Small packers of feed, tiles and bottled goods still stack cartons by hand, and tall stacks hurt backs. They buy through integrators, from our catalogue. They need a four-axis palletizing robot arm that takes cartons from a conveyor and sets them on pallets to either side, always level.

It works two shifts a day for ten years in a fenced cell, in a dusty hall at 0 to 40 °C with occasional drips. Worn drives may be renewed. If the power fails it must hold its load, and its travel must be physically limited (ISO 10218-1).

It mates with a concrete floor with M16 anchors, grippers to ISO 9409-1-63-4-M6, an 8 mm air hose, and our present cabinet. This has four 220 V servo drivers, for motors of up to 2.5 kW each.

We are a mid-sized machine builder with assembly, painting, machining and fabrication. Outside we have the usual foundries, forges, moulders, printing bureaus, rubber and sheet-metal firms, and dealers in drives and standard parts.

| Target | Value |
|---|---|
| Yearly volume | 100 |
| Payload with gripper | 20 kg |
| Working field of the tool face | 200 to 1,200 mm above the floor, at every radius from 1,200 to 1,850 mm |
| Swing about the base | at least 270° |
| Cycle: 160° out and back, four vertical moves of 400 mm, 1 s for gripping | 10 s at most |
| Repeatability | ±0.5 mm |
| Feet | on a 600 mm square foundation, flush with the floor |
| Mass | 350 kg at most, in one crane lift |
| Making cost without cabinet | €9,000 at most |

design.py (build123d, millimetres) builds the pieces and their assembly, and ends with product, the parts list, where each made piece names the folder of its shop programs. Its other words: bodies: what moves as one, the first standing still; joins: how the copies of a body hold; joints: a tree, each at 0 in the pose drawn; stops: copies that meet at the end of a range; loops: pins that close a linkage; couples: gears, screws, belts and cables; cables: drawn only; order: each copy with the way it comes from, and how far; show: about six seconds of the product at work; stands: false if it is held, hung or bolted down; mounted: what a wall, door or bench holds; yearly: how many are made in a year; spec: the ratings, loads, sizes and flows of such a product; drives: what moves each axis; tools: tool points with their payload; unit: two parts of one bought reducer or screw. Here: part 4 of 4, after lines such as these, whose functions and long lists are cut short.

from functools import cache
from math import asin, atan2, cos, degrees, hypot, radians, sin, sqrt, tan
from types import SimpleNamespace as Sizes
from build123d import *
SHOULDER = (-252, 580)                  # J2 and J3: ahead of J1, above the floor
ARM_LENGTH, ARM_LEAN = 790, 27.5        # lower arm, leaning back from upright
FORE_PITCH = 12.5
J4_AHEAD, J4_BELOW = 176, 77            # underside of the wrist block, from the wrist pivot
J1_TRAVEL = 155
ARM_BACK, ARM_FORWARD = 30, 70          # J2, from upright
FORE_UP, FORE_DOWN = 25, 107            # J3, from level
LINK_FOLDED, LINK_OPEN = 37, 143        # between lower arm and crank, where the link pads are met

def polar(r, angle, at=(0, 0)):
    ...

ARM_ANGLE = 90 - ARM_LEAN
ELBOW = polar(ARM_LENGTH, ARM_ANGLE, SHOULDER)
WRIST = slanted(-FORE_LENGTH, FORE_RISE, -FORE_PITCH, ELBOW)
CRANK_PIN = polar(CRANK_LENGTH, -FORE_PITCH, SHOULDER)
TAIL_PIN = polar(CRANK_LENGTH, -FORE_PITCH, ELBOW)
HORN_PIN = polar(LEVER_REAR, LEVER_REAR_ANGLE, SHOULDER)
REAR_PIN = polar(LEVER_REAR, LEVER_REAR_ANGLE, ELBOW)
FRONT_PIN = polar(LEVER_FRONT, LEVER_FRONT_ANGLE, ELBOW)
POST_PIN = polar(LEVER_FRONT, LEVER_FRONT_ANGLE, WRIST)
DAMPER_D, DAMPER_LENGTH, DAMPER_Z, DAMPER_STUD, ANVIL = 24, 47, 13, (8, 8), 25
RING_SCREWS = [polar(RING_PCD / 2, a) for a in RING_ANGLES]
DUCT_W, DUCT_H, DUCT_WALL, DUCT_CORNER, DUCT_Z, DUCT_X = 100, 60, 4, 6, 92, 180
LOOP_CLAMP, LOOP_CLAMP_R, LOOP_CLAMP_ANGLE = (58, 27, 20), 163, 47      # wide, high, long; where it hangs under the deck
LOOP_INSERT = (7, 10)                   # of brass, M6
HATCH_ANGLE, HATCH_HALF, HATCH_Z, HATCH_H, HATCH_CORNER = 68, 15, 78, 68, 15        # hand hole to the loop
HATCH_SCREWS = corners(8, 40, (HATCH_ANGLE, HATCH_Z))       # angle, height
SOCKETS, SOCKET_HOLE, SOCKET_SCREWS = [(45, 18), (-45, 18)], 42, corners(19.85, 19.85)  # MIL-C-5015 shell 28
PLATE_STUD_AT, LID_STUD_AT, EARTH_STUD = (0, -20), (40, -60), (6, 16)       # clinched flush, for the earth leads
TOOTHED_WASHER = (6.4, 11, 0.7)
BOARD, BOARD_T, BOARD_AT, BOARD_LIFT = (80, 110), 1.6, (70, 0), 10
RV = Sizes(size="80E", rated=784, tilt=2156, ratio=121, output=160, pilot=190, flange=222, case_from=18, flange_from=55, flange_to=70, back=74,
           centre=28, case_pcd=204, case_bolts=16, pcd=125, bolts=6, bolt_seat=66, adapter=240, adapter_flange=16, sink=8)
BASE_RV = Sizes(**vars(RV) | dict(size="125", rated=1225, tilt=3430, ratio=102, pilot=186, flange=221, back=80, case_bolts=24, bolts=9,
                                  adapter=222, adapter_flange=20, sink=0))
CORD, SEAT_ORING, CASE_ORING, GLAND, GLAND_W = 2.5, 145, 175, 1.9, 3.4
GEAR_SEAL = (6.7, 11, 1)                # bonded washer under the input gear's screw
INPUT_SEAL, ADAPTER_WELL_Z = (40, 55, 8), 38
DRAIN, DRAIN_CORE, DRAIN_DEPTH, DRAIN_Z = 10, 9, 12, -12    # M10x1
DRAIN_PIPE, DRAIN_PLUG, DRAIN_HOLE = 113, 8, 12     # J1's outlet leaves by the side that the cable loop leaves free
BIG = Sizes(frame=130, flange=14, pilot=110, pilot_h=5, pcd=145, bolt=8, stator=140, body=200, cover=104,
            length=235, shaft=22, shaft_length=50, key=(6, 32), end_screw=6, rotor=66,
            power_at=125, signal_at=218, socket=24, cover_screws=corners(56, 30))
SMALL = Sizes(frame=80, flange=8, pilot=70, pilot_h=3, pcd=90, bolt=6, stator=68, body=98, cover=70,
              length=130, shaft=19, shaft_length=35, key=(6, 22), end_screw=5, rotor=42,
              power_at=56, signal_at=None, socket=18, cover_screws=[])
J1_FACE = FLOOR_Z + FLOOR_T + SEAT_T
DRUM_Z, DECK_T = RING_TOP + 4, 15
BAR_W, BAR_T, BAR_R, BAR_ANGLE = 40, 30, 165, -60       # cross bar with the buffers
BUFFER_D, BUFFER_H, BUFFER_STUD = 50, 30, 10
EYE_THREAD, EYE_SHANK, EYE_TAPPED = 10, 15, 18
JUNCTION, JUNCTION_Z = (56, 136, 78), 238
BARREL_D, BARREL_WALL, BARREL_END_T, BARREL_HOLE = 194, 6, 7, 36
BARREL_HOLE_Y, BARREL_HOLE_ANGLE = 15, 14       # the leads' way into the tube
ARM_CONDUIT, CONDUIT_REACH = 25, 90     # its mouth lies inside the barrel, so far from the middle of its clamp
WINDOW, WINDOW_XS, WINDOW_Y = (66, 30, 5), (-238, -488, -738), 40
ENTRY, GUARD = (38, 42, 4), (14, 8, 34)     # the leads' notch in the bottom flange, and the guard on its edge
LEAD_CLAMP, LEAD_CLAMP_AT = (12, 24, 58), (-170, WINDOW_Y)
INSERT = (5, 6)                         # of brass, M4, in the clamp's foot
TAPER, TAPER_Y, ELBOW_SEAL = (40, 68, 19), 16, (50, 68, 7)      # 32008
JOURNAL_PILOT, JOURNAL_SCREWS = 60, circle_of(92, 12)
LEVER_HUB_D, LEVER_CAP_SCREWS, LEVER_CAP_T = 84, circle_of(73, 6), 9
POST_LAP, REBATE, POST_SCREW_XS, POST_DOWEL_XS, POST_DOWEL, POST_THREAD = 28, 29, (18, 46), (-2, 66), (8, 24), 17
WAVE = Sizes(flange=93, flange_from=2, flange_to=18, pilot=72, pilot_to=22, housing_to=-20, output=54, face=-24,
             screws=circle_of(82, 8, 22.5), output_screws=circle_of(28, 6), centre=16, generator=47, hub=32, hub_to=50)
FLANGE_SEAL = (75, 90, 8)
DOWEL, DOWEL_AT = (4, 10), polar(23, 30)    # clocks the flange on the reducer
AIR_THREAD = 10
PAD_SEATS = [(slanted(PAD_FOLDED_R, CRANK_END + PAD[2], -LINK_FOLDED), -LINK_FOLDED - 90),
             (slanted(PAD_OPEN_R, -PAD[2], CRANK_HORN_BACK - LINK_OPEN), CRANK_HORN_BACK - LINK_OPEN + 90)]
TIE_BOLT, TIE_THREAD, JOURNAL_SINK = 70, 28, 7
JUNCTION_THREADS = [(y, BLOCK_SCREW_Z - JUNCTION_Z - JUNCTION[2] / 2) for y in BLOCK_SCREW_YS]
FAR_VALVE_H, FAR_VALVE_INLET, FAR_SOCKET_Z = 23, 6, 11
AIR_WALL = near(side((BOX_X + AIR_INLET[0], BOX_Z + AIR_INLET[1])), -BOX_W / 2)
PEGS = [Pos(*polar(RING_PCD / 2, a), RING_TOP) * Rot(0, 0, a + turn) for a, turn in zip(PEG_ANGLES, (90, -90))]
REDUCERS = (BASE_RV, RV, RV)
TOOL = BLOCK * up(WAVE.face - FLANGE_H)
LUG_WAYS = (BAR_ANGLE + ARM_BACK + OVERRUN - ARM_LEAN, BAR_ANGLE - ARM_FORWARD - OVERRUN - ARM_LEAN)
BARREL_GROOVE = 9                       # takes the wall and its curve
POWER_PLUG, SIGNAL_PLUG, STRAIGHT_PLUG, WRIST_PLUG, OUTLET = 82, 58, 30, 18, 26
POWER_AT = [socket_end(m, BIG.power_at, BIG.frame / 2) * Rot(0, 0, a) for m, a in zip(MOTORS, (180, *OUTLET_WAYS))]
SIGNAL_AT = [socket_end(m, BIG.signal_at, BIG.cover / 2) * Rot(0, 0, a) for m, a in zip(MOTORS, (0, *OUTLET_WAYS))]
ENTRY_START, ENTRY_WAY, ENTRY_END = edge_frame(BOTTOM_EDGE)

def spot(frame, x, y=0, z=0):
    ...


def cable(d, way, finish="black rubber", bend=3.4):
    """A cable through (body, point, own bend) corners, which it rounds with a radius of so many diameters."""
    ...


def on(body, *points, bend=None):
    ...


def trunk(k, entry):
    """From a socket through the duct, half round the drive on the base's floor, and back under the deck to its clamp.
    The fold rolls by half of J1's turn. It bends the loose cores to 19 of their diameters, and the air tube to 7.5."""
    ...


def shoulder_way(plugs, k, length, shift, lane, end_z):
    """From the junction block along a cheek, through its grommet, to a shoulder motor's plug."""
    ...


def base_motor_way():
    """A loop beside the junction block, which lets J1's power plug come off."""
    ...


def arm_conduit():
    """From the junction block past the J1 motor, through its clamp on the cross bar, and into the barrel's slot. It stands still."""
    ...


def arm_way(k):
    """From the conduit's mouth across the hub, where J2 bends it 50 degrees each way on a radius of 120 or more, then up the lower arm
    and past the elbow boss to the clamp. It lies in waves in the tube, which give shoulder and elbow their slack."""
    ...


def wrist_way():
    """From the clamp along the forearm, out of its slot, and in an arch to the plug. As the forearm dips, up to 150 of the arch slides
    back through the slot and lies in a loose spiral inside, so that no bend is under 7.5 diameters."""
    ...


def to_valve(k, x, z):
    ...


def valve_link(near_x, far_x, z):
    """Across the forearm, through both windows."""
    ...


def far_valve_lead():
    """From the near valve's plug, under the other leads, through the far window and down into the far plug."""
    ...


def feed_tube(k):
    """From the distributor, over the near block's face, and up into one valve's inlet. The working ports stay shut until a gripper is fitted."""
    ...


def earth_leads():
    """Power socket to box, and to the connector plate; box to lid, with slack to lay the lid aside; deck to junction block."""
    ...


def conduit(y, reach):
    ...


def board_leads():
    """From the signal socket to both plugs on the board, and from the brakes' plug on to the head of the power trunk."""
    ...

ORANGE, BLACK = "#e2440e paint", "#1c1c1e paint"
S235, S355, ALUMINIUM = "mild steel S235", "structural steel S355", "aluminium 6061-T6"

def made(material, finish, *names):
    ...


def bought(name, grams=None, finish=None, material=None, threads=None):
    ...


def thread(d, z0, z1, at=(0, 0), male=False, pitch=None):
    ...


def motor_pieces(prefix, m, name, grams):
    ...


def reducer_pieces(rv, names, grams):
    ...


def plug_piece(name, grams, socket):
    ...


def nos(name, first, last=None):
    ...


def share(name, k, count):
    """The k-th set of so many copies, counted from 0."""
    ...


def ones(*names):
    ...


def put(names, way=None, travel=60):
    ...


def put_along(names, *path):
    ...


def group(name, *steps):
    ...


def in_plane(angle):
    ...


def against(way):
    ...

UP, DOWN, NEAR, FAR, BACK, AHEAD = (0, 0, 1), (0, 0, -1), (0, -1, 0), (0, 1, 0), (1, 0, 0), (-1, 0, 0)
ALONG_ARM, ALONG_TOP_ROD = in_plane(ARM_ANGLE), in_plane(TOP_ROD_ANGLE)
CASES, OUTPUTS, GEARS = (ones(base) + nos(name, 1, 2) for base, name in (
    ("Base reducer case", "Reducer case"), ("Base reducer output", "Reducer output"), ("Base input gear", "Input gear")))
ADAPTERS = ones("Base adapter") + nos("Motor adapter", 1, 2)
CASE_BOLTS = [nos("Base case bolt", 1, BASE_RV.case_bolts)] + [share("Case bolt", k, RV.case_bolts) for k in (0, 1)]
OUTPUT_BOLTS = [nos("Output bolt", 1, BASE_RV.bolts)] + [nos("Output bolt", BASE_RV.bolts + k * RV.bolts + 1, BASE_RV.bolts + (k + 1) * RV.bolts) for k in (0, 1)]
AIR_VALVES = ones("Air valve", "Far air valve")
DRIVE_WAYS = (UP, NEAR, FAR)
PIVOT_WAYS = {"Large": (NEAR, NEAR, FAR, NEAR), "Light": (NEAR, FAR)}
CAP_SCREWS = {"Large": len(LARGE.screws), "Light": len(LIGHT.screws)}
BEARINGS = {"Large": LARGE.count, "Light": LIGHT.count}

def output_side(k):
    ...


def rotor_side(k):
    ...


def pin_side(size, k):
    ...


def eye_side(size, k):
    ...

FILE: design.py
def bearing(name, k, way):
    return put([f"{name} bearing outer-{k}", f"{name} bearing inner-{k}"], way)


def fit_bearings(size, k):
    way, count = PIVOT_WAYS[size][k], BEARINGS[size]
    return [bearing(size, count * k + j + 1, way) for j in range(count)] + [put(f"{size} spacer-{k + 1}", against(way), 20)]


def pin_and_cap(size, k):
    way, n = PIVOT_WAYS[size][k], k + 1
    return [put(f"{size} pin-{n}", way, 100), put(f"{size} washer-{n}", against(way), 30), put(f"{size} nut-{n}", against(way), 30),
            put(f"{size} cap-{n}", way, 20), put(share(f"{size} cap screw", k, CAP_SCREWS[size]), way, 20), put(f"{size} cap plug-{n}", way, 12)]


def fit_drive(k):
    way, n = DRIVE_WAYS[k], k + 1
    def lowered(names, lift):
        return put_along(names, (0, 0, lift), (400, 0, 0)) if k == 0 else put(names, way, 150)
    return [lowered(f"Seat O-ring-{n}", 340), lowered([CASES[k], OUTPUTS[k]], 322), put(OUTPUT_BOLTS[k], way, 100),
            group(f"adapter {n}", put(ADAPTERS[k]), put(f"Input seal-{n}", against(way)), put(f"Case O-ring-{n}", against(way), 20),
                  put(f"Grease nipple-{n}", way, 20)),
            lowered(f"@adapter {n}", 255), lowered(CASE_BOLTS[k], 300),
            group(f"motor {n}", put([f"Motor {part}-{n}" for part in ("stator", "rotor", "brake", "encoder")]), put(share("Motor cover screw", k, 4), way, 50),
                  put(GEARS[k], against(way)), put(f"Gear sealing washer-{n}", against(way)), put(f"Gear screw-{n}", against(way))),
            put(f"@motor {n}", way, 400), put(share("Motor screw", k, 4), way, 40)]


def fit_stop(k):
    way = tuple(spot(PEGS[k], -1) - spot(PEGS[k], 0))
    return [put(f"Crash damper-{k + 1}", way, 20), put(f"Stop peg-{k + 1}", UP, 40), put(f"Peg screw-{k + 1}", way, 20)]


def fit_earth_stud(k, outside):
    return [put(f"Earth stud-{k + 1}", outside, 20)] + [put(n, against(outside), 20) for n in (f"Toothed washer-{k + 1}", f"Earth lug-{k + 4}", f"Earth nut-{k + 1}")]


def through_hatch(names):
    """In by the hand hole, up to the deck, and along the trunks to its place."""
    return (put_along(names, (0, 0, HATCH_Z - DRUM_Z + LOOP_CLAMP[1] / 2), (*polar(120, HATCH_ANGLE), 0))
            | {"turn": {"at": [0, 0, 0], "axis": list(UP), "angle": HATCH_ANGLE - LOOP_CLAMP_ANGLE}})


def welds(*pairs):
    """MAG fillets on steel, TIG on the aluminium wrist. The beads are left out"""
    return [[a, b, "weld"] for a, others in pairs for b in others]


def hinge(name, parent, child, at, **more):
    return {"name": name, "type": "hinge", "on": parent, "moves": child, "at": [at[0], 0, at[1]], "axis": list(NEAR), **more}


J4_AT = (WRIST[0] - J4_AHEAD, WRIST[1] - J4_BELOW)
ELBOW_FOLDED, ELBOW_OPEN = (ARM_ANGLE + FORE_PITCH - a for a in (LINK_FOLDED, LINK_OPEN))
MOTOR_RATED, MOTOR_PEAK, EFFICIENCY = 9.55, 28.6, 0.8   # N m of the 2 kW servo; through a reducer
PEAK_LIMIT = 1960                       # the drivers' current limits keep within this at the joint
J4_RATIO = 50


def drive(joint, k, speed):
    rv = REDUCERS[k - 1]
    return {"joint": joint, "by": [f"Motor stator-{k}", f"Motor rotor-{k}"], "speed": speed, "brake": True,
            "rated": min(rv.rated, int(MOTOR_RATED * rv.ratio * EFFICIENCY)), "peak": min(PEAK_LIMIT, int(MOTOR_PEAK * rv.ratio * EFFICIENCY))}


PAINTED_OVER = ("Case bolt", "Large cap screw", "Light cap screw", "Large cap plug", "Light cap plug", "Light washer", "Light nut", "Lead clamp screw")
WAVE_UNIT = "strain wave reducer size 20, ratio 50, 33 N m, with crossed-roller bearing"
POWER_INSERT = "insert 28-20, key N, 500 V, ten high-current contacts of 35 A and four of 13 A"
SIGNAL_INSERT = "insert 28-21, key X, 37 contacts of 13 A"

product = {
    "name": "Four-axis palletizing robot, 20 kg",
    "yearly": 100,
    "pieces": {
        **made(S235, BLACK, "Pedestal shell", "Base floor", "Foot", "Gusset", "Top flange", "Duct", "Duct flange", "Loop tray", "Hatch cover"),
        **made(S235, ORANGE, "Stop ring", "Box body", "Box front", "Box frame", "Box lid", "Connector plate", "Drum", "Deck", "Rear plate",
               "Box sill", "Ledge", "Front plate", "Eye lug", "Zero block", "Stop dog", "Dog rib", "Diaphragm", "Far channel",
               "Near channel", "Nape strip", "Belly strip", "Forearm end plate", "Top rod", "Large cap", "Light cap", "Lever cap"),
        **made(S355, ORANGE, "Drive cup", "Near cheek", "Far cheek", "Near head", "Far head", "Reducer seat", "Arm barrel", "Barrel end",
               "Arm tube", "Arm ear", "Crank plate", "Crank stub", "Tail plate", "Elbow boss", "Nose", "Lever plate",
               "Lever hub", "Drive rod", "Drive rod eye", "Pivot boss", "Bent rod", "Top rod eye", "Cross bar", "Stop lug", "Far ear", "Link stop",
               "Base seat", "Stop anvil"),
        **made("stainless steel 304", "stainless steel", "Zero mark", "Zero plate", "Zero pointer", "Fork shim", "Rod shim"),
        **made("rubber EPDM", "black rubber", "Lid gasket", "Plate gasket"),
        **made("PA12", "black plastic", "Loop clamp", "Conduit clamp", "Lead clamp"),
        **made("steel C45", ORANGE, "Near journal", "Far journal"),
        **made("steel C45", "blackened steel", "Tool flange", "Lever washer", "Large spacer", "Light spacer", "Wrist spacer", "Nose sleeve",
               "Support stub", "Stop peg"),
        # The pins are turned from bar that comes quenched and tempered.
        **made("alloy steel 42CrMo4", "blackened steel", "Large pin", "Light pin"),
        **made("alloy steel 42CrMo4", ORANGE, "Wrist pin"),
        **made(ALUMINIUM, ORANGE, "Base adapter", "Motor adapter", "Wrist block", "Wrist ear", "Wrist post", "Wrist sleeve"),
        **made("FR4", "green", "Brake board"),
        **motor_pieces("Motor", BIG, "AC servo motor 130 frame, 220 V 2 kW 9.55 N m at 2000 rpm, 3000 rpm at most, "
                                     "thermal protector, 24 V brake, absolute encoder", (5800, 2100, 1200, 100)),
        **motor_pieces("Wrist motor", SMALL, "AC servo motor 80 frame, 220 V 400 W 1.27 N m 3000 rpm, "
                                             "thermal protector, 24 V brake, absolute encoder", (1900, 650, 450, 60)),
        **reducer_pieces(BASE_RV, ("Base reducer case", "Base reducer output", "Base input gear"), (4500, 9400, 400)),
        **reducer_pieces(RV, ("Reducer case", "Reducer output", "Input gear"), (4300, 8400, 400)),
        "Wrist reducer case": bought(WAVE_UNIT, 600, "steel", "steel"),
        "Wrist reducer output": bought(WAVE_UNIT, 240, "steel", "steel", [thread(5, WAVE.face, WAVE.face + 13, at) for at in WAVE.output_screws]),
        "Wave generator": bought(WAVE_UNIT, 140, "steel", "steel"),
        **{f"Large bearing {ring}": bought("sealed two-row cylindrical roller bearing SL04 5004-PP 20x42x30, static rating 53 kN", g, "steel", "steel")
           for ring, g in (("outer", 160), ("inner", 38))},
        **{f"Nose bearing {ring}": bought("two-row angular contact ball bearing 3004-2RS 20x42x16, static rating 9.6 kN", g, "steel", "steel")
           for ring, g in (("outer", 60), ("inner", 30))},
        # The 6902 are the sealed kind, 2RS
        **{f"Light bearing {ring}": bought("BEARING 6902") for ring in ("outer", "inner")},
        **{f"Lever bearing {ring}": bought("ball bearing 6007-2RS 35x62x14", g, "steel", "steel") for ring, g in (("outer", 105), ("inner", 50))},
        **{f"Support bearing {ring}": bought("sealed needle roller bearing NA4910-2RS 50x72x23, clearance C4, greased for life", g, "steel", "steel")
           for ring, g in (("outer", 175), ("inner", 120))},
        **{f"Elbow bearing {ring}": bought("tapered roller bearing 32008 40x68x19", g, "steel", "steel") for ring, g in (("cup", 90), ("cone", 180))},
        **{name: bought("shaft seal {}x{}x{} NBR".format(*size), g, "black rubber", "rubber NBR")
           for name, size, g in (("Input seal", INPUT_SEAL, 14), ("Elbow seal", ELBOW_SEAL, 18), ("Flange seal", FLANGE_SEAL, 20))},
        "Gear sealing washer": bought("bonded steel washer M6 {}x{}x{} with NBR lip".format(*GEAR_SEAL), 0.4, "zinc steel", "steel"),
        "Elbow shim": bought("shim washer DIN 988 40x50x0.5", 3, "steel", "steel"),
        "Seat O-ring": bought(f"ORING {SEAT_ORING}x{CORD}"),
        "Case O-ring": bought(f"ORING {CASE_ORING}x{CORD}"),
        # Screws go in with threadlocker, which is left out
        **{name: bought(f"ISO4762 {size}", finish=ORANGE if name in PAINTED_OVER else "blackened steel") for name, size in {
            "Ring screw": "M6x20", "Box screw": "M6x12", "Board screw": "M3x8", "Lid screw": "M4x10", "Plate screw": "M4x12", "Socket screw": "M4x8",
            "Earth screw": "M6x12", "Output bolt": "M12x80", "Case bolt": "M8x45", "Gear screw": "M6x40", "Motor screw": "M8x30", "Valve screw": "M4x25",
            "Journal screw": "M6x16", "Tie bolt": f"M16x{TIE_BOLT}", "Lever cap screw": "M4x12", "Large cap screw": "M4x10",
            "Light cap screw": "M3x10", "Wrist reducer screw": "M5x25", "Generator screw": "M5x30", "Wrist motor screw": "M6x20",
            "Sleeve screw": "M6x20", "Flange screw": "M5x20", "Pad screw": "M6x12", "Loop clamp screw": "M6x40",
            "Base case bolt": "M8x50", "Peg screw": "M5x12", "Conduit clamp screw": "M5x40", "Post screw": "M8x30"}.items()},
        **{name: bought(size, finish=ORANGE if name in PAINTED_OVER else None) for name, size in {
            "Levelling screw": "ISO4017 M16x20", "Standoff": f"STANDOFF M3x{BOARD_LIFT}", "Junction screw": "ISO7380 M6x20",
            "Lid nut": "CLINCH M4", "Air fitting nut": "ISO4035 M10x1", "Motor cover screw": "ISO7380 M4x8", "Lead clamp screw": "ISO7380 M4x10",
            "Flange dowel": "ISO2338 {}x{}".format(*DOWEL), "Clamp insert": f"INSERT M4x{INSERT[1]}", "Loop clamp insert": f"INSERT M6x{LOOP_INSERT[1]}",
            "Post dowel": "ISO2338 {}x{}".format(*POST_DOWEL), "Hatch screw": "ISO7380 M5x8", "Earth nut": "ISO4032 M6",
            "Earth stud": "STUD M{}x{}".format(*EARTH_STUD),
            "Lever screw": "ISO10642 M8x20", "Large washer": "ISO7089 M16", "Large nut": "ISO7040 M16", "Light washer": "ISO7089 M12",
            "Light nut": "ISO7040 M12", "Large cap plug": "ISO7380 M6x6", "Light cap plug": "ISO7380 M6x6"}.items()},
        # The polyurethane of buffers and pads is drawn in one with their steel plates
        "Buffer": bought("polyurethane buffer 50x30 between steel plates, M10 stud, 200 J", 140, "black rubber", "steel",
                         [thread(BUFFER_STUD, 0, -10, male=True)]),
        # J1's dog meets a peg 1.6 degrees past the limit. The eased swing carries 740 J at most, which the damper takes in 8.3 degrees
        # with 5.3 kN m about J1; it is then changed. Its crush tube is drawn solid
        "Crash damper": bought(f"one-shot crash damper {DAMPER_D}x{DAMPER_LENGTH}, M8 stud, 770 J at 24 kN over 32 mm", 55, "blackened steel", "steel",
                               [thread(DAMPER_STUD[0], 0, -DAMPER_STUD[1], male=True), thread(5, DAMPER_LENGTH, DAMPER_LENGTH - 7)]),
        "Link pad": bought("polyurethane block buffer 60x24x20 on a steel plate", 65, "#e2440e plastic", "steel"),
        "Drain plug": bought("screw plug DIN 906 M10x1", 4, "zinc steel", "steel", [thread(DRAIN, 0, -DRAIN_PLUG, male=True, pitch=1)]),
        "Drain pipe": bought(f"grease extension pipe M10x1, {DRAIN_PIPE} long", 45, "blackened steel", "steel",
                             [thread(DRAIN, 0, 9, male=True, pitch=1), thread(DRAIN, DRAIN_PIPE, DRAIN_PIPE - 9, male=True, pitch=1)]),
        "Drain cap": bought("hexagon pipe cap M10x1", 10, "blackened steel", "steel", [thread(DRAIN, -6, 0, pitch=1)]),
        "Eye bolt": bought(f"swivel eye bolt M{EYE_THREAD}x{EYE_SHANK}, EN 1677-1 grade 8, working load 400 kg in every direction", 110, "zinc steel", "steel",
                           [thread(EYE_THREAD, 0, -EYE_SHANK, male=True)]),
        "Grease nipple": bought("grease nipple DIN 71412 M6", 3, "zinc steel", "steel", [thread(6, 0, -5.5, male=True)]),
        "Air fitting": bought("bulkhead push-in fitting for 8 mm tube, M10x1", 30, "nickel", "brass", [thread(AIR_THREAD, 0, -16, male=True, pitch=1)]),
        **{name: bought(f"solenoid valve block, two 5/2 valves with {supply}, 24 V 3 W, silencers, self-sealing push-in working ports", 380,
                        "#26282b plastic", "aluminium")
           for name, supply in (("Air valve", "an inlet each and a distributor"), ("Far air valve", "a common inlet and all coils at one end"))},
        **{name: bought(f"flange socket MIL-C-5015 shell 28 with gasket, {insert}", 120, "nickel", "aluminium", [thread(44, 24, 8, male=True, pitch=1.4)])
           for name, insert in (("Base socket", POWER_INSERT), ("Signal socket", SIGNAL_INSERT))},
        **{name: bought(f"plug MIL-C-5015 shell 28 with conduit gland, {insert}", 320, "nickel", "aluminium", [thread(44, 10, 24, pitch=1.4)])
           for name, insert in (("Conduit plug", POWER_INSERT), ("Signal plug", SIGNAL_INSERT))},
        "Straight plug": plug_piece("straight encoder plug, 12 contacts, key P, 50 V 5 A", 60, BIG.socket),
        "Short power plug": plug_piece("short angled motor power plug, 6 contacts, key N, 630 V 30 A", 70, BIG.socket),
        "Power plug": plug_piece("angled motor power plug, 6 contacts, key N, 630 V 30 A", 130, BIG.socket),
        "Encoder plug": plug_piece("angled encoder plug, 12 contacts, key P, 50 V 5 A", 100, BIG.socket),
        "Wrist plug": plug_piece("angled hybrid motor and encoder plug, keyed, 250 V 14 A", 35, SMALL.socket),
        "Plug cap": bought("push-on end cap for an angled plug", 12, "white plastic", "PP"),
        # Its plugs are 22 across at most, so the shoulder's leads are threaded by that end; they are drawn in one with it
        "Junction block": bought("harness junction block with keyed plugs, 500 V 40 A", 550, "black plastic", "PA6-GF30",
                                 [thread(6, 0, 14, at) for at in JUNCTION_THREADS]),
        "Earth lug": bought("crimp ring terminal M6 for 4 mm2", 2, "tin", "copper"),
        "Toothed washer": bought("serrated lock washer DIN 6798 A {}x{}x{}".format(*TOOTHED_WASHER), 0.4, "zinc steel", "steel"),
        "Cable insert": bought("slit cable entry insert 92x52x12, strain relief for two of 20 mm", 65, "black rubber", "rubber"),
        "Diaphragm grommet": bought("slit rubber grommet 56x6, bore 48", 12, "black rubber", "rubber"),
        "Valve plug": bought("keyed solenoid plug, 24 V", 20, "#b4b0a4 plastic", "PA6"),
        "Cheek grommet": bought("slit rubber grommet 32x15, bore 24", 10, "black rubber", "rubber"),
        "Barrel grommet": bought("slit rubber grommet 36x9, bore 30", 8, "black rubber", "rubber"),
        "Edge guard": bought(f"rubber edge guard for 4 mm sheet, {GUARD[2]} long", 4, "black rubber", "rubber"),
        "Forearm grommet": bought("slit oblong grommet 76x32x4 of low-friction polyurethane, opening 64x20", 14, "black rubber", "rubber"),
    },
    "bodies": {
        "base": ones("Pedestal shell"),
        "turret": (ones("Drum", "Deck", "Drive cup", "Rear plate", "Near cheek", "Far cheek", "Near head", "Far head", "Front plate", "Cross bar",
                        "Zero block", "Zero mark", "Zero pointer", "Stop dog", "Dog rib", "Junction block", "Pivot boss", "Loop clamp",
                        "Loop clamp insert", "Loop clamp screw", "Conduit clamp", "Straight plug", "Short power plug")
                   + ["Earth lug-3", "Earth screw-3"] + CASES + ADAPTERS + sum(CASE_BOLTS, []) + eye_side("Large", 2)
                   + [c for name, count in {
                       "Ledge": 2, "Buffer": 4, "Eye lug": 2, "Eye bolt": 4, "Cheek grommet": 2, "Junction screw": 3, "Case O-ring": 3,
                       "Input seal": 3, "Grease nipple": 3, "Motor stator": 3, "Motor brake": 3,
                       "Motor encoder": 3, "Motor screw": 12, "Motor cover screw": 12, "Power plug": 2, "Encoder plug": 2, "Plug cap": 4,
                       "Conduit clamp screw": 2}.items()
                      for c in nos(name, 1, count)]),
        "lower arm": (ones("Arm barrel", "Barrel end", "Arm tube", "Diaphragm", "Diaphragm grommet", "Support bearing outer", "Near journal", "Far journal", "Tie bolt",
                           "Lever washer", "Lever screw", "Arm ear", "Far ear", "Fork shim", "Barrel grommet", "Link stop")
                      + output_side(1) + nos("Stop lug", 1, 2) + nos("Link pad", 1, 2) + nos("Pad screw", 1, 4)
                      + nos("Elbow bearing cone", 1, 2) + nos("Elbow shim", 1, 2)
                      + nos("Journal screw", 1, 2 * len(JOURNAL_SCREWS)) + nos("Lever bearing inner", 1, 2)),
        "crank": ones("Crank plate", "Support stub", "Crank stub", "Support bearing inner") + output_side(2) + pin_side("Large", 0),
        "drive rod": ones("Drive rod") + nos("Drive rod eye", 1, 2) + eye_side("Large", 0) + eye_side("Large", 1),
        "forearm": (ones("Far channel", "Near channel", "Nape strip", "Belly strip", "Forearm end plate", "Tail plate", "Elbow boss", "Nose",
                         "Forearm grommet", "Edge guard", "Lead clamp", "Clamp insert", "Lead clamp screw", "Rod shim")
                    + AIR_VALVES + nos("Valve plug", 1, 2) + nos("Valve screw", 1, 4)
                    + nos("Elbow bearing cup", 1, 2) + nos("Elbow seal", 1, 2) + pin_side("Large", 1) + nos("Nose bearing outer", 1, 2)),
        "lever": (ones("Lever plate", "Lever hub", "Lever cap") + ["Pivot boss-2"] + nos("Lever bearing outer", 1, 2)
                  + nos("Lever cap screw", 1, len(LEVER_CAP_SCREWS)) + eye_side("Large", 3) + pin_side("Light", 0)),
        "bent rod": ones("Bent rod") + pin_side("Large", 2) + pin_side("Large", 3),
        "top rod": ones("Top rod") + nos("Top rod eye", 1, 2) + eye_side("Light", 0) + eye_side("Light", 1),
        "wrist": (nos("Wrist ear", 1, 2) + ones("Wrist block", "Wrist post", "Nose sleeve", "Wrist pin", "Wrist reducer case", "Wrist motor stator",
                       "Wrist motor brake", "Wrist motor encoder", "Wrist plug", "Wrist sleeve", "Flange seal") + ["Large washer-5", "Large nut-5"]
                  + ones("Wrist spacer") + nos("Nose bearing inner", 1, 2) + nos("Wrist reducer screw", 1, len(WAVE.screws))
                  + nos("Wrist motor screw", 1, 4) + nos("Sleeve screw", 1, 4) + nos("Post dowel", 1, 2) + nos("Post screw", 1, 2) + pin_side("Light", 1)),
        "flange": ones("Tool flange", "Wrist reducer output", "Flange dowel") + nos("Flange screw", 1, len(WAVE.output_screws)),
        **{f"rotor {k + 1}": rotor_side(k) for k in range(3)},
        "rotor 4": ones("Wrist motor rotor", "Wave generator", "Generator screw"),
    },
    "joins": welds(
        ("Pedestal shell-1", ones("Base floor", "Top flange", "Duct", "Loop tray") + nos("Foot", 1, 4) + nos("Gusset", 1, 4)),
        *[(f"Foot-{k}", [f"Gusset-{k}"]) for k in range(1, 5)],
        ("Stop ring-1", ones("Stop anvil", "Zero plate")),
        ("Base floor-1", ones("Base seat")), ("Duct-1", ones("Duct flange")), ("Box body-1", ones("Box front", "Box sill", "Box frame")),
        ("Box front-1", ones("Box sill")), ("Near head-1", ones("Zero pointer")),
        ("Deck-1", ones("Drive cup", "Drum", "Rear plate", "Near cheek", "Far cheek")),
        ("Drum-1", ones("Rear plate", "Zero mark", "Near cheek", "Far cheek") + nos("Ledge", 1, 2)),
        ("Near cheek-1", ones("Near head", "Ledge", "Front plate", "Cross bar", "Eye lug")),
        ("Far cheek-1", ones("Far head", "Front plate", "Cross bar", "Zero block", "Pivot boss") + ["Ledge-2", "Eye lug-2"]),
        ("Rear plate-1", ones("Stop dog", "Dog rib")), ("Stop dog-1", ones("Dog rib")),
        ("Arm barrel-1", ones("Barrel end", "Arm tube") + ["Reducer seat-1"] + nos("Stop lug", 1, 2)),
        ("Reducer seat-1", nos("Stop lug", 1, 2)),
        ("Arm tube-1", ones("Diaphragm", "Arm ear", "Far ear", "Link stop")),
        ("Crank plate-1", ["Crank stub-1", "Reducer seat-2"]),
        *[(channel, ones("Elbow boss", "Nose", "Nape strip", "Belly strip")) for channel in ones("Far channel", "Near channel")],
        ("Near channel-1", ones("Far channel", "Forearm end plate")), ("Tail plate-1", ones("Far channel", "Elbow boss", "Forearm end plate")),
        ("Lever plate-1", ["Lever hub-1", "Pivot boss-2"]), ("Drive rod-1", nos("Drive rod eye", 1, 2)), ("Top rod-1", nos("Top rod eye", 1, 2)),
        ("Wrist block-1", nos("Wrist ear", 1, 2)),
    ) + [[a, b, "press"] for a, b in [
        *[(s, "Box body-1") for s in nos("Standoff", 1, 4) + nos("Lid nut", 1, 4)],
        ("Cable insert-1", "Duct flange-1"), ("Support stub-1", "Crank plate-1"), ("Wrist spacer-1", "Wrist ear-2"), ("Flange dowel-1", "Tool flange-1"),
        ("Clamp insert-1", "Lead clamp-1"), ("Loop clamp insert-1", "Loop clamp-1"), *[(d, "Wrist block-1") for d in nos("Post dowel", 1, 2)],
        *zip(nos("Earth stud", 1, 2), ones("Connector plate", "Box lid")),
        *zip(nos("Valve plug", 1, 2), AIR_VALVES),      # pushed on, and kept by a captive screw of its own
        *zip(nos("Input seal", 1, 3), ADAPTERS),
        *zip(nos("Plug cap", 1, 4), nos("Power plug", 1, 2) + nos("Encoder plug", 1, 2)),
        *[(c, "Elbow boss-1") for c in nos("Elbow seal", 1, 2) + nos("Elbow bearing cup", 1, 2)],
        *[(b, "Nose-1") for b in nos("Nose bearing outer", 1, 2)],
        ("Support bearing outer-1", "Barrel end-1"), ("Support bearing inner-1", "Support stub-1"), ("Flange seal-1", "Wrist sleeve-1")]]
    + [["Edge guard-1", channel, "clamp"] for channel in ones("Far channel", "Near channel")],
    "joints": [
        hinge("J1", "base", "turret", (0, J1_FACE), axis=list(UP), range=[-J1_TRAVEL, J1_TRAVEL]),
        # J2 and J3 are not free of each other: J3 minus J2 is the elbow's angle. The controller keeps it a degree short of
        # the link pads, and these are met 3 degrees before the drive rod would meet the hub, or the forearm the tube.
        hinge("J2", "turret", "lower arm", SHOULDER, range=[ARM_LEAN - ARM_BACK, ARM_LEAN + ARM_FORWARD], after={"J3": 32}),
        hinge("J3", "turret", "crank", SHOULDER, range=[FORE_PITCH - FORE_UP, FORE_PITCH + FORE_DOWN], after={"J2": 70}),
        hinge("elbow", "lower arm", "forearm", ELBOW, range=[ELBOW_OPEN, ELBOW_FOLDED], after={"J2": 60}),
        hinge("crank pin", "crank", "drive rod", CRANK_PIN),
        hinge("lever", "lower arm", "lever", ELBOW),
        hinge("horn pin", "turret", "bent rod", HORN_PIN),
        hinge("front pin", "lever", "top rod", FRONT_PIN),
        hinge("wrist pivot", "forearm", "wrist", WRIST),
        hinge("J4", "wrist", "flange", J4_AT, axis=list(UP), range=[-360, 360]),
        hinge("motor 1", "turret", "rotor 1", (0, J1_FACE), axis=list(UP)),
        hinge("motor 2", "turret", "rotor 2", SHOULDER),
        hinge("motor 3", "turret", "rotor 3", SHOULDER),
        hinge("motor 4", "wrist", "rotor 4", J4_AT, axis=list(UP)),
    ],
    "stops": [{"joint": "elbow", "at": at, "between": ["Crank plate-1", pad]} for at, pad in zip((ELBOW_FOLDED, ELBOW_OPEN), nos("Link pad", 1, 2))],
    "loops": [{"between": pair, "at": [x, 0, z], "axis": list(NEAR)} for pair, (x, z) in (
        (["drive rod", "forearm"], TAIL_PIN), (["bent rod", "lever"], REAR_PIN), (["top rod", "wrist"], POST_PIN))],
    "couples": [{"follows": f"motor {k + 1}", "drive": f"J{k + 1}", "ratio": ratio, "between": [gear, output], "unit": True}
                for k, (ratio, gear, output) in enumerate(zip((-BASE_RV.ratio, RV.ratio, RV.ratio, -J4_RATIO),
                                                              GEARS + ones("Wave generator"), OUTPUTS + ones("Wrist reducer output")))],
    # Over all poses within that limit, weight and payload ask 550 N m of J2 and 335 of J3, and tilt J1's bearing with 1370.
    # With the load far out the controller eases J1 to 150 degrees a second and 5 rad/s2, and J2 and J3 to 4 rad/s2. A lift during the swing
    # then tilts that bearing with 2830, and all limits at once with 3220, of the 3430 allowed; a stop at peak torque with 4300, of 6860 for a moment.
    "drives": [drive("J1", 1, 175), drive("J2", 2, 135), drive("J3", 3, 123),
               {"joint": "J4", "by": ones("Wrist motor stator", "Wrist motor rotor"), "rated": 33, "peak": 73, "speed": 300, "brake": True}],
    "tools": [{"on": "Tool flange-1", "at": list(TOOL.position), "payload_kg": 20}],
    # Rails; all but the last come from the cabinet, whose two-channel stop circuit brakes the motors, drops the brakes and then cuts the first rail:
    #   motor power, 3 x 220 V from four servo drivers, whose limits keep to the reducers' torques: J1 11 A (28 A for a second), J2 and J3 9.3 A (23 A),
    #     J4 1.3 A (2.9 A); power conduit and trunk, on contacts of 35 A (J4: 13 A), the 40 A junction block and 30 A plugs
    #   24 V, 0.8 A for each brake, through the signal conduit to the brake board, then the power trunk; on the board each has a fuse, a 33 V
    #     suppressor and a relay, which its own driver works, so that one axis can be freed alone
    #   24 V, 0.5 A for the valves, from four outputs; signal conduit and trunk, then the 5 mm cable, and a 4 mm one across the forearm
    #   5 V, 0.6 A and a serial pair for each encoder, from its driver; signal conduit and trunk
    #   3.6 V backup for the encoders, from the cell on the brake board; signal trunk
    # Earth goes from the power socket to a screw in the box and to the connector plate's stud, from the box to the lid's stud, and in the
    # power trunk to the screw on the deck and to each motor's case. Each lug lies on a spot that is masked for painting.
    # Air runs in tubes, drawn as cables, from the box's fitting, in the signal trunk, through the junction block to the valves
    # From the junction block each large motor has a 10 mm cable (phases, earth, brake) and a 7 mm one (encoder); J4 has one 11 mm hybrid cable.
    "cables": [
        cable(38, conduit(SOCKETS[0][0], 60), "dark grey rubber"),
        cable(38, conduit(SOCKETS[1][0], 45), "dark grey rubber"),
        *board_leads(),
        *earth_leads(),
        trunk(0, [(164, 10, DUCT_Z), (*polar(178, 31), 82), (*polar(179, 53), 54)]),
        trunk(1, [(150, -14, DUCT_Z), (*polar(150, 28), 80), (*polar(149, 52), 52)]),
        cable(8, on("base", spot(AIR_WALL, 0, 0, -16), spot(AIR_WALL, 0, 0, -56), (300, -36, 114)), "red plastic"),
        cable(10, base_motor_way(), bend=3.1),
        cable(7, on("turret", (132, 0, JUNCTION_Z + JUNCTION[2]), (132, 0, SIGNAL_AT[0].position.Z), spot(SIGNAL_AT[0], 0, 0, STRAIGHT_PLUG))),
        *[cable(10, shoulder_way(POWER_AT, k, POWER_PLUG, -4, 106, 256)) for k in (0, 1)],
        *[cable(7, shoulder_way(SIGNAL_AT, k, SIGNAL_PLUG, 5, 118, 280)) for k in (0, 1)],
        cable(ARM_CONDUIT, arm_conduit(), "black plastic", 3),
        cable(11, arm_way(0) + wrist_way()),
        cable(8, arm_way(1) + to_valve(1, -12, 8), "black plastic"),
        cable(5, arm_way(2) + to_valve(2, 19, 5)),
        cable(6, valve_link(6, FAR_VALVE_INLET, 9), "black plastic"),
        cable(4, far_valve_lead(), bend=3.2),
        *[cable(4, feed_tube(k), "red plastic", 3.2) for k in (0, 1)],
    ],
    "order": [
        group("pedestal", put("Pedestal shell-1"), put("Base floor-1", DOWN), put("Base seat-1", UP, 120), put("Duct-1", BACK), put("Duct flange-1", BACK),
              put(nos("Foot", 1, 4), DOWN), put(nos("Gusset", 1, 4), UP, 140), put("Top flange-1", UP), put("Loop tray-1", UP)),
        put("@pedestal"), put(nos("Levelling screw", 1, 4), UP, 40),
        group("ring", put("Stop ring-1"), put(ones("Stop anvil", "Zero plate"), UP)),
        put("@ring", UP), put(nos("Ring screw", 1, len(RING_SCREWS)), UP, 40), *fit_stop(0), *fit_stop(1),
        put("Drain pipe-1", NEAR, 120), put("Drain cap-1", NEAR, 20),
        group("box", put("Box body-1"), put(nos("Lid nut", 1, 4), DOWN, 20), put(nos("Standoff", 1, 4), DOWN, 20),
              put_along("Box sill-1", (0, 0, -6), (-60, 0, 0)), put("Box front-1", AHEAD), put("Box frame-1", BACK),
              put("Air fitting-1", NEAR, 30), put("Air fitting nut-1", FAR, 20)),
        put("@box", BACK), put(nos("Box screw", 1, 4), BACK, 160), put_along("Earth lug-1", (12, 0, 0), (0, -20, 0), (150, 0, 0)),
        put_along("Earth lug-2", (12, 0, 0), (0, 20, 0), (150, 0, 0)), put(nos("Earth screw", 1, 2), BACK, 160),
        put("Brake board-1", UP, 160), put(nos("Board screw", 1, 4), UP, 160),

        group("turret", put("Deck-1"), put("Drive cup-1", DOWN), put("Drum-1", UP), put("Rear plate-1", BACK),
              put(ones("Near cheek", "Far cheek"), UP, 220), put(nos("Ledge", 1, 2), UP, 100), put("Front plate-1", UP, 450), put("Cross bar-1", UP, 300),
              put("Near head-1", NEAR), put("Far head-1", FAR), put(nos("Eye lug", 1, 2), UP, 60), put("Zero block-1", BACK, 120),
              put("Pivot boss-1", FAR), put("Stop dog-1", BACK), put("Dog rib-1", BACK), put("Zero mark-1", NEAR), put("Zero pointer-1", AHEAD),
              put(nos("Buffer", 1, 2), in_plane(BAR_ANGLE + 90), 30), put(nos("Buffer", 3, 4), in_plane(BAR_ANGLE - 90), 30),
              put(nos("Eye bolt", 1, 2), UP, 30), put("Cheek grommet-1", NEAR, 30), put("Cheek grommet-2", FAR, 30), *fit_bearings("Large", 2),
              put("Earth lug-3", UP, 200), put("Earth screw-3", UP, 200)),
        put("@turret", UP, 150), *fit_drive(0),
        # The trunks are drawn in through the duct and up the deck's slot, and are laid by the hand hole. They are changed the same way.
        group("loop clamp", put("Loop clamp-1"), put("Loop clamp insert-1", DOWN, 20)),
        through_hatch("@loop clamp"), put("Loop clamp screw-1", UP, 200), put("Cable insert-1", BACK, 160),
        put("Hatch cover-1", (*polar(1, HATCH_ANGLE), 0)), *[put(f"Hatch screw-{k}", (*polar(1, a), 0), 20) for k, (a, _) in enumerate(HATCH_SCREWS, 1)],
        group("connectors", put("Connector plate-1"), *fit_earth_stud(0, BACK), put(ones("Base socket", "Signal socket"), BACK),
              put(nos("Socket screw", 1, 8), BACK, 30)),
        put("Plate gasket-1", BACK), put("@connectors", BACK), put(nos("Plate screw", 1, 6), BACK, 30),
        group("lid", put("Box lid-1"), *fit_earth_stud(1, UP)),
        put("Lid gasket-1", UP), put("@lid", UP), put(nos("Lid screw", 1, 4), UP, 20),
        put("Junction block-1", UP, 300), put(nos("Junction screw", 1, 3), BACK, 30),
        put("Conduit clamp-1", in_plane(BAR_ANGLE - 90), 30), put(nos("Conduit clamp screw", 1, 2), in_plane(BAR_ANGLE - 90), 45),
        put_along("Short power plug-1", (11, 0, 0), (0, 0, 300)), put_along("Straight plug-1", (20, 0, 0), (0, 0, 300)),

        group("lower arm", put("Reducer seat-1"), put("Arm barrel-1", FAR), put("Barrel end-1", FAR), put("Arm tube-1", ALONG_ARM),
              put("Diaphragm-1", ALONG_ARM, 80), put(ones("Arm ear", "Far ear"), ALONG_ARM), put("Stop lug-1", in_plane(LUG_WAYS[0] + 30)),
              put("Stop lug-2", in_plane(LUG_WAYS[1] - 30)), put("Link stop-1", FAR), put("Diaphragm grommet-1", ALONG_ARM, 260),
              put_along("Barrel grommet-1", Vector(in_plane(ARM_ANGLE + BARREL_HOLE_ANGLE)) * (BARREL_GROOVE - BARREL_D) / 2, (0, 120, 0)),
              *[step for k, (_, way) in enumerate(PAD_SEATS) for step in (
                  put(f"Link pad-{k + 1}", FAR, 30), put(share("Pad screw", k, 2), in_plane(ARM_ANGLE + way), 40))],
              put("Drain plug-1", AHEAD, 20), put("Support bearing outer-1", FAR)),
        group("drive rod", put("Drive rod-1"), put("Drive rod eye-1", against(ALONG_ARM)), put("Drive rod eye-2", ALONG_ARM),
              *fit_bearings("Large", 0), *fit_bearings("Large", 1)),

        group("crank", put("Crank plate-1"), put("Crank stub-1", NEAR), put("Reducer seat-2", FAR), put("Drain plug-2", AHEAD, 20), put("Support stub-1", NEAR),
              put("Support bearing inner-1", NEAR), put("@drive rod", NEAR), *pin_and_cap("Large", 0)),
        group("shoulder", put("@lower arm"), put("@crank", FAR, 150)),
        put("@shoulder", UP, 300), *fit_drive(1), *fit_drive(2),
        # The front eyes stand over the reducer seats, so they go in after the shoulder.
        *[put_along(eye, Vector(way) * EYE_TAPPED, (0, 0, 80)) for eye, way in zip(nos("Eye bolt", 3, 4), (FAR, NEAR))],
        put(nos("Power plug", 1, 2) + nos("Encoder plug", 1, 2), DOWN, 30), put(nos("Plug cap", 1, 4), DOWN, 20),

        group("clamp", put("Lead clamp-1"), put("Clamp insert-1", FAR, 20)),
        group("forearm", put("Far channel-1"), put(ones("Elbow boss", "Nose"), NEAR, 100), put("Tail plate-1", NEAR, 100),
              put(ones("Nape strip", "Belly strip"), NEAR, 100), put("Forearm end plate-1", NEAR, 100), put("Near channel-1", NEAR),
              *[step for k, way in ((1, NEAR), (2, FAR)) for step in (
                  put([f"Elbow bearing cup-{k}", f"Elbow bearing cone-{k}"], way), put(f"Elbow shim-{k}", way), put(f"Elbow seal-{k}", way))],
              put("Nose sleeve-1", NEAR, 100), bearing("Nose", 1, NEAR), bearing("Nose", 2, FAR), put("Forearm grommet-1", UP, 20),
              put("Rod shim-1", NEAR, 20),
              put_along("Edge guard-1", Vector(in_plane(ENTRY_WAY - FORE_PITCH)) * 12, (0, 0, -60)),
              put_along("@clamp", (0, -2, 0), Vector(in_plane(-FORE_PITCH)) * (WINDOW_XS[0] - LEAD_CLAMP_AT[0]), (0, -100, 0)),
              put("Lead clamp screw-1", FAR, 20),
              *[step for k, way in enumerate((NEAR, FAR)) for step in (
                  put(AIR_VALVES[k], way), put(share("Valve screw", k, 2), way, 40), put(f"Valve plug-{k + 1}", in_plane(90 - FORE_PITCH), 20))]),
        put("@forearm", UP, 200), put("Far journal-1", FAR, 80), put(share("Journal screw", 1, 12), FAR, 30), put("Fork shim-1", NEAR, 20),
        put("Near journal-1", NEAR, 80), put("Tie bolt-1", NEAR, 120), put(share("Journal screw", 0, 12), NEAR, 30), *pin_and_cap("Large", 1),
        group("top rod", put("Top rod-1"), put("Top rod eye-1", against(ALONG_TOP_ROD)), put("Top rod eye-2", ALONG_TOP_ROD),
              *fit_bearings("Light", 0), *fit_bearings("Light", 1)),
        group("lever", put("Lever plate-1"), put("Lever hub-1", FAR), put("Pivot boss-2", FAR), bearing("Lever", 1, FAR), bearing("Lever", 2, FAR),
              *fit_bearings("Large", 3), put("@top rod", NEAR), *pin_and_cap("Light", 0)),
        put("@lever", FAR), put("Lever washer-1", FAR), put("Lever screw-1", FAR), put("Lever cap-1", FAR), put(nos("Lever cap screw", 1, 6), FAR, 30),
        put("Bent rod-1", BACK, 200), *pin_and_cap("Large", 2), *pin_and_cap("Large", 3),

        group("wrist motor", put(ones(*[f"Wrist motor {part}" for part in ("stator", "rotor", "brake", "encoder")])), put("Wave generator-1", DOWN),
              put("Generator screw-1", DOWN)),
        group("flange", put("Tool flange-1"), put("Flange dowel-1", UP, 20)),
        group("wrist", put("Wrist block-1"), put(nos("Wrist ear", 1, 2), BACK),
              put(nos("Post dowel", 1, 2), FAR, 30), put("Wrist post-1", FAR, 30), put(nos("Post screw", 1, 2), FAR, 40),
              put_along("Wrist spacer-1", (0, -25, 0), (0, 0, 80)), put(ones("Wrist reducer case", "Wrist reducer output"), DOWN),
              put(nos("Wrist reducer screw", 1, 8), DOWN), put("Wrist sleeve-1", DOWN), put(nos("Sleeve screw", 1, 4), DOWN, 40),
              put("Flange seal-1", DOWN, 20), put("@flange", DOWN), put(nos("Flange screw", 1, 6), DOWN, 40), put("@wrist motor", UP, 220),
              put(nos("Wrist motor screw", 1, 4), UP, 30), put("Wrist plug-1", BACK, 20)),
        put("@wrist", AHEAD, 150), put("Wrist pin-1", NEAR, 160), put("Large washer-5", FAR, 30), put("Large nut-5", FAR, 30),
        *pin_and_cap("Light", 1), put(ones("Conduit plug", "Signal plug"), BACK, 30),
    ],
    "show": [
        {"move": {"J1": -70, "J2": 45, "J3": 30, "J4": 70}, "seconds": 1.2},
        {"move": {"J2": 72, "J3": 72}, "seconds": 0.9},
        {"move": {"J2": 40, "J3": 32}, "seconds": 0.8},
        {"move": {"J1": 90, "J4": -180}, "seconds": 1.7},
        {"move": {"J2": 80, "J3": 52}, "seconds": 0.9},
        {"move": {"J1": 0, "J2": 0, "J3": 0, "J4": 0}, "seconds": 1.3},
    ],
    "stands": False,        # anchored by four M16, and worked behind a fence
    "mounted": nos("Foot", 1, 4),
    "spec": {"grams": 255000, "volts": 220},
}
